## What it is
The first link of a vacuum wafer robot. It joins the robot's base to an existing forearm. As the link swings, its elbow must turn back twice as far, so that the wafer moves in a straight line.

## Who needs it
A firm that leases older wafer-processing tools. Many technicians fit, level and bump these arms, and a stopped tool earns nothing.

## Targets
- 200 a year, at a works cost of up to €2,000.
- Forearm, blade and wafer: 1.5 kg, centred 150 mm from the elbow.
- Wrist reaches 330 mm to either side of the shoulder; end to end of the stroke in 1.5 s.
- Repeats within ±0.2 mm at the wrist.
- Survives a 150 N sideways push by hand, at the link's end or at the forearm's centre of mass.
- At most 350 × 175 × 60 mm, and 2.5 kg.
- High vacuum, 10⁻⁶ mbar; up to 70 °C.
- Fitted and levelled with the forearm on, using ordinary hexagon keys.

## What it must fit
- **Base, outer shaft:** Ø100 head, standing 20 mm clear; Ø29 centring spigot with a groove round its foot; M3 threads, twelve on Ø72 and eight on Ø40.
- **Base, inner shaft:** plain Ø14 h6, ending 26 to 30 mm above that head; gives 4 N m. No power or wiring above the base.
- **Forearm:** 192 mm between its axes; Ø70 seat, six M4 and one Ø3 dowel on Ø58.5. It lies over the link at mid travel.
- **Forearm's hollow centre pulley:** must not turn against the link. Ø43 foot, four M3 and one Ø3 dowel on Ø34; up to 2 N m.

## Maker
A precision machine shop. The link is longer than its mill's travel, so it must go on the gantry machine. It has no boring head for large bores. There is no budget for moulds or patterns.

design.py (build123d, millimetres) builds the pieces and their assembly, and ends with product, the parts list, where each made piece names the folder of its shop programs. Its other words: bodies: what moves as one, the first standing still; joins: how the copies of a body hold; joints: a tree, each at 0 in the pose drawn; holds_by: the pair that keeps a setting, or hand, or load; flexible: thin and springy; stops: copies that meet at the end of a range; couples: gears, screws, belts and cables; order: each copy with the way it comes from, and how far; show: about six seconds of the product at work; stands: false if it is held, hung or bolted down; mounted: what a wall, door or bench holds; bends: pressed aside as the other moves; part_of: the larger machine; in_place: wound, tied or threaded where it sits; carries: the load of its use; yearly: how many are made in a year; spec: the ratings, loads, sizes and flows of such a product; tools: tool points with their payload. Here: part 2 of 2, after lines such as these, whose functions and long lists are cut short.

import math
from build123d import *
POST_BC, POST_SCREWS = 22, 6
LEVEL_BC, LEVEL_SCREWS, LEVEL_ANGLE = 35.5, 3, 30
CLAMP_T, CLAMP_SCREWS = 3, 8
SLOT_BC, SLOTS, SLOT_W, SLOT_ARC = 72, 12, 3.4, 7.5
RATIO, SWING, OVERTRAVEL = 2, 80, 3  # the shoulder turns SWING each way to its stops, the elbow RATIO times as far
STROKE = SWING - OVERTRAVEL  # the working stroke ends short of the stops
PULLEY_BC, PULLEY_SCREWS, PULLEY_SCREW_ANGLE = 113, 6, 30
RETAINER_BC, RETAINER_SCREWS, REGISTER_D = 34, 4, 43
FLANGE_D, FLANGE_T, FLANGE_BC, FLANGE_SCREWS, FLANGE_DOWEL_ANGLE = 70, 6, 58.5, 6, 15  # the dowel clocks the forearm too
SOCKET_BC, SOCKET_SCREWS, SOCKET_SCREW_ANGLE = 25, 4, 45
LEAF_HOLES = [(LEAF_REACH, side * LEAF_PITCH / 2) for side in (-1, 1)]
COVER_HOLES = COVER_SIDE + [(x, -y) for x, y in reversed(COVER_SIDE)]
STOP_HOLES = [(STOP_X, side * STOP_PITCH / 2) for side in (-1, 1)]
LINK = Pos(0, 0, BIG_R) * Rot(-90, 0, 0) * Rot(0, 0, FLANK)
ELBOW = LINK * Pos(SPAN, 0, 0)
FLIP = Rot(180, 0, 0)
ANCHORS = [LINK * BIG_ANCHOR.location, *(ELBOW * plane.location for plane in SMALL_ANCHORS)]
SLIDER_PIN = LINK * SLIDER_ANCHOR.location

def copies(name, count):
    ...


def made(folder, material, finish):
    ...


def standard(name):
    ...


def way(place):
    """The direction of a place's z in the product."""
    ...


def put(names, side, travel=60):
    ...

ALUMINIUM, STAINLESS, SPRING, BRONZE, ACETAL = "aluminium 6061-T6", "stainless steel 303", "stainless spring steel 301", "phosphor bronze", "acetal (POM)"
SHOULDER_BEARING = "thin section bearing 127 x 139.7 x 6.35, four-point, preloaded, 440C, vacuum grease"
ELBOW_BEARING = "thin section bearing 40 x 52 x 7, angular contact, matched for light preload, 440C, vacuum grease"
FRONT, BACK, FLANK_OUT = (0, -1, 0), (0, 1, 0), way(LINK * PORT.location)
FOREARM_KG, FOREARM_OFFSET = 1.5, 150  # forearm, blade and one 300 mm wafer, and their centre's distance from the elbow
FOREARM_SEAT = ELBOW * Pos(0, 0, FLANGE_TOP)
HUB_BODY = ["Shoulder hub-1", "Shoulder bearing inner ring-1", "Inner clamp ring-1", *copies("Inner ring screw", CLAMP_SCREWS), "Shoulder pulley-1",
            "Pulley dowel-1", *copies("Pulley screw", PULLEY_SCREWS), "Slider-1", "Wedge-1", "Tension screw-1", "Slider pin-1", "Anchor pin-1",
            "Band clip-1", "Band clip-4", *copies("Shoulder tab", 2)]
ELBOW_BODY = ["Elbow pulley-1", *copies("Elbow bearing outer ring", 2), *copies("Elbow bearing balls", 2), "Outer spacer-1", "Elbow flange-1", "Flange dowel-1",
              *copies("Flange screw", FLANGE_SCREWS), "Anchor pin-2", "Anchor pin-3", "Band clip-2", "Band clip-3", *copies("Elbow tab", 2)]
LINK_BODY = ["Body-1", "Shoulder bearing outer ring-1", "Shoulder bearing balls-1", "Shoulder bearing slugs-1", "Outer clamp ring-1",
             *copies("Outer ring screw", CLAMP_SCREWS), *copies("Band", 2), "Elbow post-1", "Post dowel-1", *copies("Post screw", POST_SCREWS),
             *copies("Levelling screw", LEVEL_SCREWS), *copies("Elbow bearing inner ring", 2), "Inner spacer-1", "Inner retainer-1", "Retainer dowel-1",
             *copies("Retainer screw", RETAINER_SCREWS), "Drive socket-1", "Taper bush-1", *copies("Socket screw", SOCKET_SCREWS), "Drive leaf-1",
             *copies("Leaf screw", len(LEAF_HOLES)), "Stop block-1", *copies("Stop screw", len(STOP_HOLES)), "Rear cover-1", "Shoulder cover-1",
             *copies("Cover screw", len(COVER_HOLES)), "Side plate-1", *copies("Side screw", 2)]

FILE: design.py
# The link is passive: motors, encoders, seals and cables are in the robot's base. The base's outer shaft holds the hub; its inner
# shaft swings the link through the drive coupling, and the bands turn the elbow back twice as far, which moves the wafer along a radius.
# To mount it, the shoulder cover comes off: the hub's screws go straight down into both circles of slots, and a swing bares those under the leaf.
product = {
    "name": "Wafer robot drive arm",
    "yearly": 200,
    "stands": False, "mounted": ["Shoulder hub-1"],
    "part_of": "vacuum wafer handling robot",
    "pieces": {
        "Body": made("body", ALUMINIUM, "aluminium"),
        "Shoulder hub": made("shoulder_hub", ALUMINIUM, "aluminium"),
        "Outer clamp ring": made("outer_clamp", ALUMINIUM, "aluminium"),
        "Inner clamp ring": made("inner_clamp", ALUMINIUM, "aluminium"),
        "Shoulder pulley": made("shoulder_pulley", ALUMINIUM, "aluminium"),
        "Slider": made("slider", STAINLESS, "dark grey paint"),
        "Wedge": made("wedge", STAINLESS, "dark grey paint"),
        "Slider pin": made("slider_pin", STAINLESS, "stainless steel"),
        "Anchor pin": made("anchor_pin", STAINLESS, "stainless steel"),
        "Band": {**made("band", SPRING, "stainless steel"), "flexible": True},
        "Shoulder tab": made("shoulder_tab", SPRING, "stainless steel"),
        "Elbow tab": made("elbow_tab", SPRING, "stainless steel"),
        "Elbow post": made("elbow_post", STAINLESS, "stainless steel"),
        "Inner spacer": made("inner_spacer", STAINLESS, "stainless steel"),
        "Outer spacer": made("outer_spacer", STAINLESS, "stainless steel"),
        "Elbow pulley": made("elbow_pulley", ALUMINIUM, "aluminium"),
        "Elbow flange": made("elbow_flange", ALUMINIUM, "aluminium"),
        "Inner retainer": made("inner_retainer", STAINLESS, "stainless steel"),
        "Rear cover": made("rear_cover", ALUMINIUM, "aluminium"),
        "Shoulder cover": made("shoulder_cover", ALUMINIUM, "aluminium"),
        "Drive socket": made("drive_socket", STAINLESS, "stainless steel"),
        "Taper bush": made("taper_bush", BRONZE, "bronze"),
        "Drive leaf": made("drive_leaf", SPRING, "stainless steel"),
        "Stop block": made("stop_block", ACETAL, "#c2b59b plastic"),
        "Side plate": made("side_plate", ALUMINIUM, "aluminium"),
        "Shoulder bearing outer ring": {"bought": SHOULDER_BEARING, "material": "stainless steel 440C", "finish": "dark steel", "grams": 41},
        "Shoulder bearing inner ring": {"bought": SHOULDER_BEARING, "material": "stainless steel 440C", "finish": "dark steel", "grams": 39},
        "Shoulder bearing balls": {"bought": SHOULDER_BEARING, "material": "stainless steel 440C", "finish": "chrome", "grams": 4},
        "Shoulder bearing slugs": {"bought": SHOULDER_BEARING, "material": "PTFE", "finish": "#a9a99c plastic", "grams": 3},
        "Elbow bearing outer ring": {"bought": ELBOW_BEARING, "material": "stainless steel 440C", "finish": "ground steel", "grams": 15},
        "Elbow bearing inner ring": {"bought": ELBOW_BEARING, "material": "stainless steel 440C", "finish": "ground steel", "grams": 13},
        "Elbow bearing balls": {"bought": ELBOW_BEARING, "material": "stainless steel 440C", "finish": "stainless steel", "grams": 4},
        # Cap and countersunk screws are bought vented, the dowels with a vent flat; the names give their sizes
        **{name: standard("ISO4762 M3x8") for name in ("Outer ring screw", "Inner ring screw", "Flange screw", "Retainer screw")},
        **{name: standard("ISO4762 M3x10") for name in ("Pulley screw", "Post screw")},
        **{name: standard("ISO10642 M3x8") for name in ("Cover screw", "Stop screw")},
        **{name: standard("ISO2338 3x8") for name in ("Pulley dowel", "Post dowel")},
        **{name: standard("ISO2338 3x14") for name in ("Flange dowel", "Retainer dowel")},
        "Socket screw": standard("ISO4762 M3x12"),
        "Leaf screw": standard("ISO4762 M3x6"),
        "Side screw": standard("ISO7380 M3x6"),
        # These two are bought with a PCTFE locking strip in their threads
        "Tension screw": standard("ISO4762 M3x16"),
        "Levelling screw": standard("ISO4026 M5x5"),
        "Band clip": standard("DIN6799 3.2"),
    },
    # Balls and slugs run round at half speed, and the bands travel over the pulleys; each is listed with one body
    "bodies": {"hub": HUB_BODY, "link": LINK_BODY, "elbow": ELBOW_BODY},
    "joins": [["Anchor pin-1", "Shoulder pulley-1", "press"], ["Anchor pin-2", "Elbow pulley-1", "press"], ["Anchor pin-3", "Elbow pulley-1", "press"],
              ["Pulley dowel-1", "Shoulder hub-1", "press"], ["Flange dowel-1", "Elbow pulley-1", "press"],
              ["Post dowel-1", "Body-1", "press"], ["Retainer dowel-1", "Elbow post-1", "press"],
              # Each tab is spot welded to its band, in two rows ahead of the eye and one on each side of it
              *([f"{tab}-{k}", f"Band-{k}", "weld"] for tab in ("Shoulder tab", "Elbow tab") for k in (1, 2))],
    # The shoulder swings freely. In use its axis is upright, and the load that moves and holds it is the base's servo, at the drive socket
    "joints": [
        {"name": "shoulder", "type": "hinge", "on": "hub", "moves": "link", "at": tuple(LINK.position), "axis": FRONT, "range": [-SWING, SWING],
         "holds_by": "load"},
        {"name": "elbow", "type": "hinge", "on": "link", "moves": "elbow", "at": tuple(ELBOW.position), "axis": FRONT, "range": [-RATIO * SWING, RATIO * SWING]},
    ],
    "stops": [{"joint": "shoulder", "at": end, "between": ["Shoulder pulley-1", "Stop block-1"]} for end in (-SWING, SWING)],
    # The two open bands, each pinned at both ends, work together as one closed belt
    "couples": [{"follows": "elbow", "drive": "shoulder", "between": ["Elbow pulley-1", "Shoulder pulley-1"], "belt": name, "ratio": -RATIO} for name in copies("Band", 2)],
    # A pin doesn't press its band aside: it is hooked through it, and winds it on and off the pulley
    "bends": [["Band-1", "Anchor pin-1"], ["Band-1", "Anchor pin-2"], ["Band-2", "Anchor pin-3"], ["Band-2", "Slider pin-1"]],
    "order": [
        {"put": ["Body-1"]},
        put("Post dowel-1", BACK),
        {"group": "shoulder", "steps": [
            {"put": ["Shoulder hub-1"]},
            put("Pulley dowel-1", BACK),
            put(["Shoulder bearing outer ring-1", "Shoulder bearing inner ring-1", "Shoulder bearing balls-1", "Shoulder bearing slugs-1"], FRONT),
            put("Inner clamp ring-1", FRONT),
            put(copies("Inner ring screw", CLAMP_SCREWS), FRONT)]},
        put("@shoulder", FRONT),
        put("Outer clamp ring-1", FRONT),
        put(copies("Outer ring screw", CLAMP_SCREWS), FRONT),
        {"group": "post", "steps": [{"put": ["Elbow post-1"]}, put("Retainer dowel-1", BACK)]},
        put("@post", BACK),
        put(copies("Post screw", POST_SCREWS), BACK),
        put(copies("Levelling screw", LEVEL_SCREWS), FRONT),
        {"group": "elbow", "steps": [
            {"put": ["Elbow pulley-1"]},
            put("Anchor pin-2", way(ANCHORS[1])),
            put("Anchor pin-3", way(ANCHORS[2])),
            put("Flange dowel-1", BACK),
            put(["Elbow bearing outer ring-1", "Elbow bearing inner ring-1", "Elbow bearing balls-1"], BACK),
            put(["Inner spacer-1", "Outer spacer-1"], BACK),
            put(["Elbow bearing outer ring-2", "Elbow bearing inner ring-2", "Elbow bearing balls-2"], BACK)]},
        {"group": "pulley", "steps": [
            {"put": ["Shoulder pulley-1"]},
            put("Anchor pin-1", way(ANCHORS[0])),
            {"group": "slider", "steps": [{"put": ["Slider-1"]}, put("Slider pin-1", way(SLIDER_PIN * FLIP))]},
            put("@slider", BACK),
            put("Wedge-1", BACK),
            put("Tension screw-1", BACK)]},
        *({"group": f"band {k}", "steps": [{"put": [f"Band-{k}"]}, put(f"Shoulder tab-{k}", way(ANCHORS[0])), put(f"Elbow tab-{k}", way(ANCHORS[k]))]} for k in (1, 2)),
        # The bands are hooked on and clipped on the bench, with the wedge let off; then both pulleys go into the body together
        {"group": "band drive", "steps": [
            {"put": ["@pulley", "@elbow"]},
            {"put": ["@band 1"], "in_place": "wound"},
            {"put": ["@band 2"], "in_place": "wound"},
            put(["Band clip-1", "Band clip-2"], FRONT),
            put(["Band clip-3", "Band clip-4"], BACK)]},
        put("@band drive", BACK),
        put(copies("Pulley screw", PULLEY_SCREWS), BACK),
        put("Inner retainer-1", BACK),
        put(copies("Retainer screw", RETAINER_SCREWS), BACK),
        put("Elbow flange-1", BACK),
        put(copies("Flange screw", FLANGE_SCREWS), BACK),
        {"group": "coupling", "steps": [
            {"put": ["Taper bush-1"]},
            put("Drive socket-1", BACK),
            put("Drive leaf-1", BACK),
            put(copies("Socket screw", SOCKET_SCREWS), BACK)]},
        put("@coupling", BACK),
        put(copies("Leaf screw", len(LEAF_HOLES)), BACK),
        put("Stop block-1", BACK),
        put(copies("Stop screw", len(STOP_HOLES)), BACK),
        put("Rear cover-1", BACK),
        put("Shoulder cover-1", BACK),
        put(copies("Cover screw", len(COVER_HOLES)), BACK),
        put("Side plate-1", FLANK_OUT),
        put(copies("Side screw", 2), FLANK_OUT),
    ],
    "tools": [{"on": "Elbow flange-1", "at": tuple(FOREARM_SEAT.position), "payload_kg": FOREARM_KG}],
    "carries": [{"on": ["Elbow flange-1"], "newtons": 10 * FOREARM_KG, "way": FRONT}],  # in use both axes stand upright, the hub below
    "spec": {
        "grams": 2000,
        "size": [313, None, 157],
        "mates": [["Shoulder hub-1", f"PCD {SLOT_BC}"], ["Elbow flange-1", f"PCD {FLANGE_BC}"], ["Inner retainer-1", f"PCD {RETAINER_BC}"]],
        "loads": [{"on": "Elbow flange-1", "newtons": 10 * FOREARM_KG, "way": FRONT, "at": tuple((FOREARM_SEAT * Pos(FOREARM_OFFSET, 0, 0)).position)},
                  {"joint": "shoulder", "newton_metres": 35}],  # a hand's 150 N at the link's end, against a stop
    },
    "show": [{"move": {"shoulder": angle}, "seconds": seconds} for angle, seconds in ((STROKE, 1.6), (STROKE, 0.5), (0, 1.6), (-STROKE / 2, 1.1), (0, 1.1))],
}
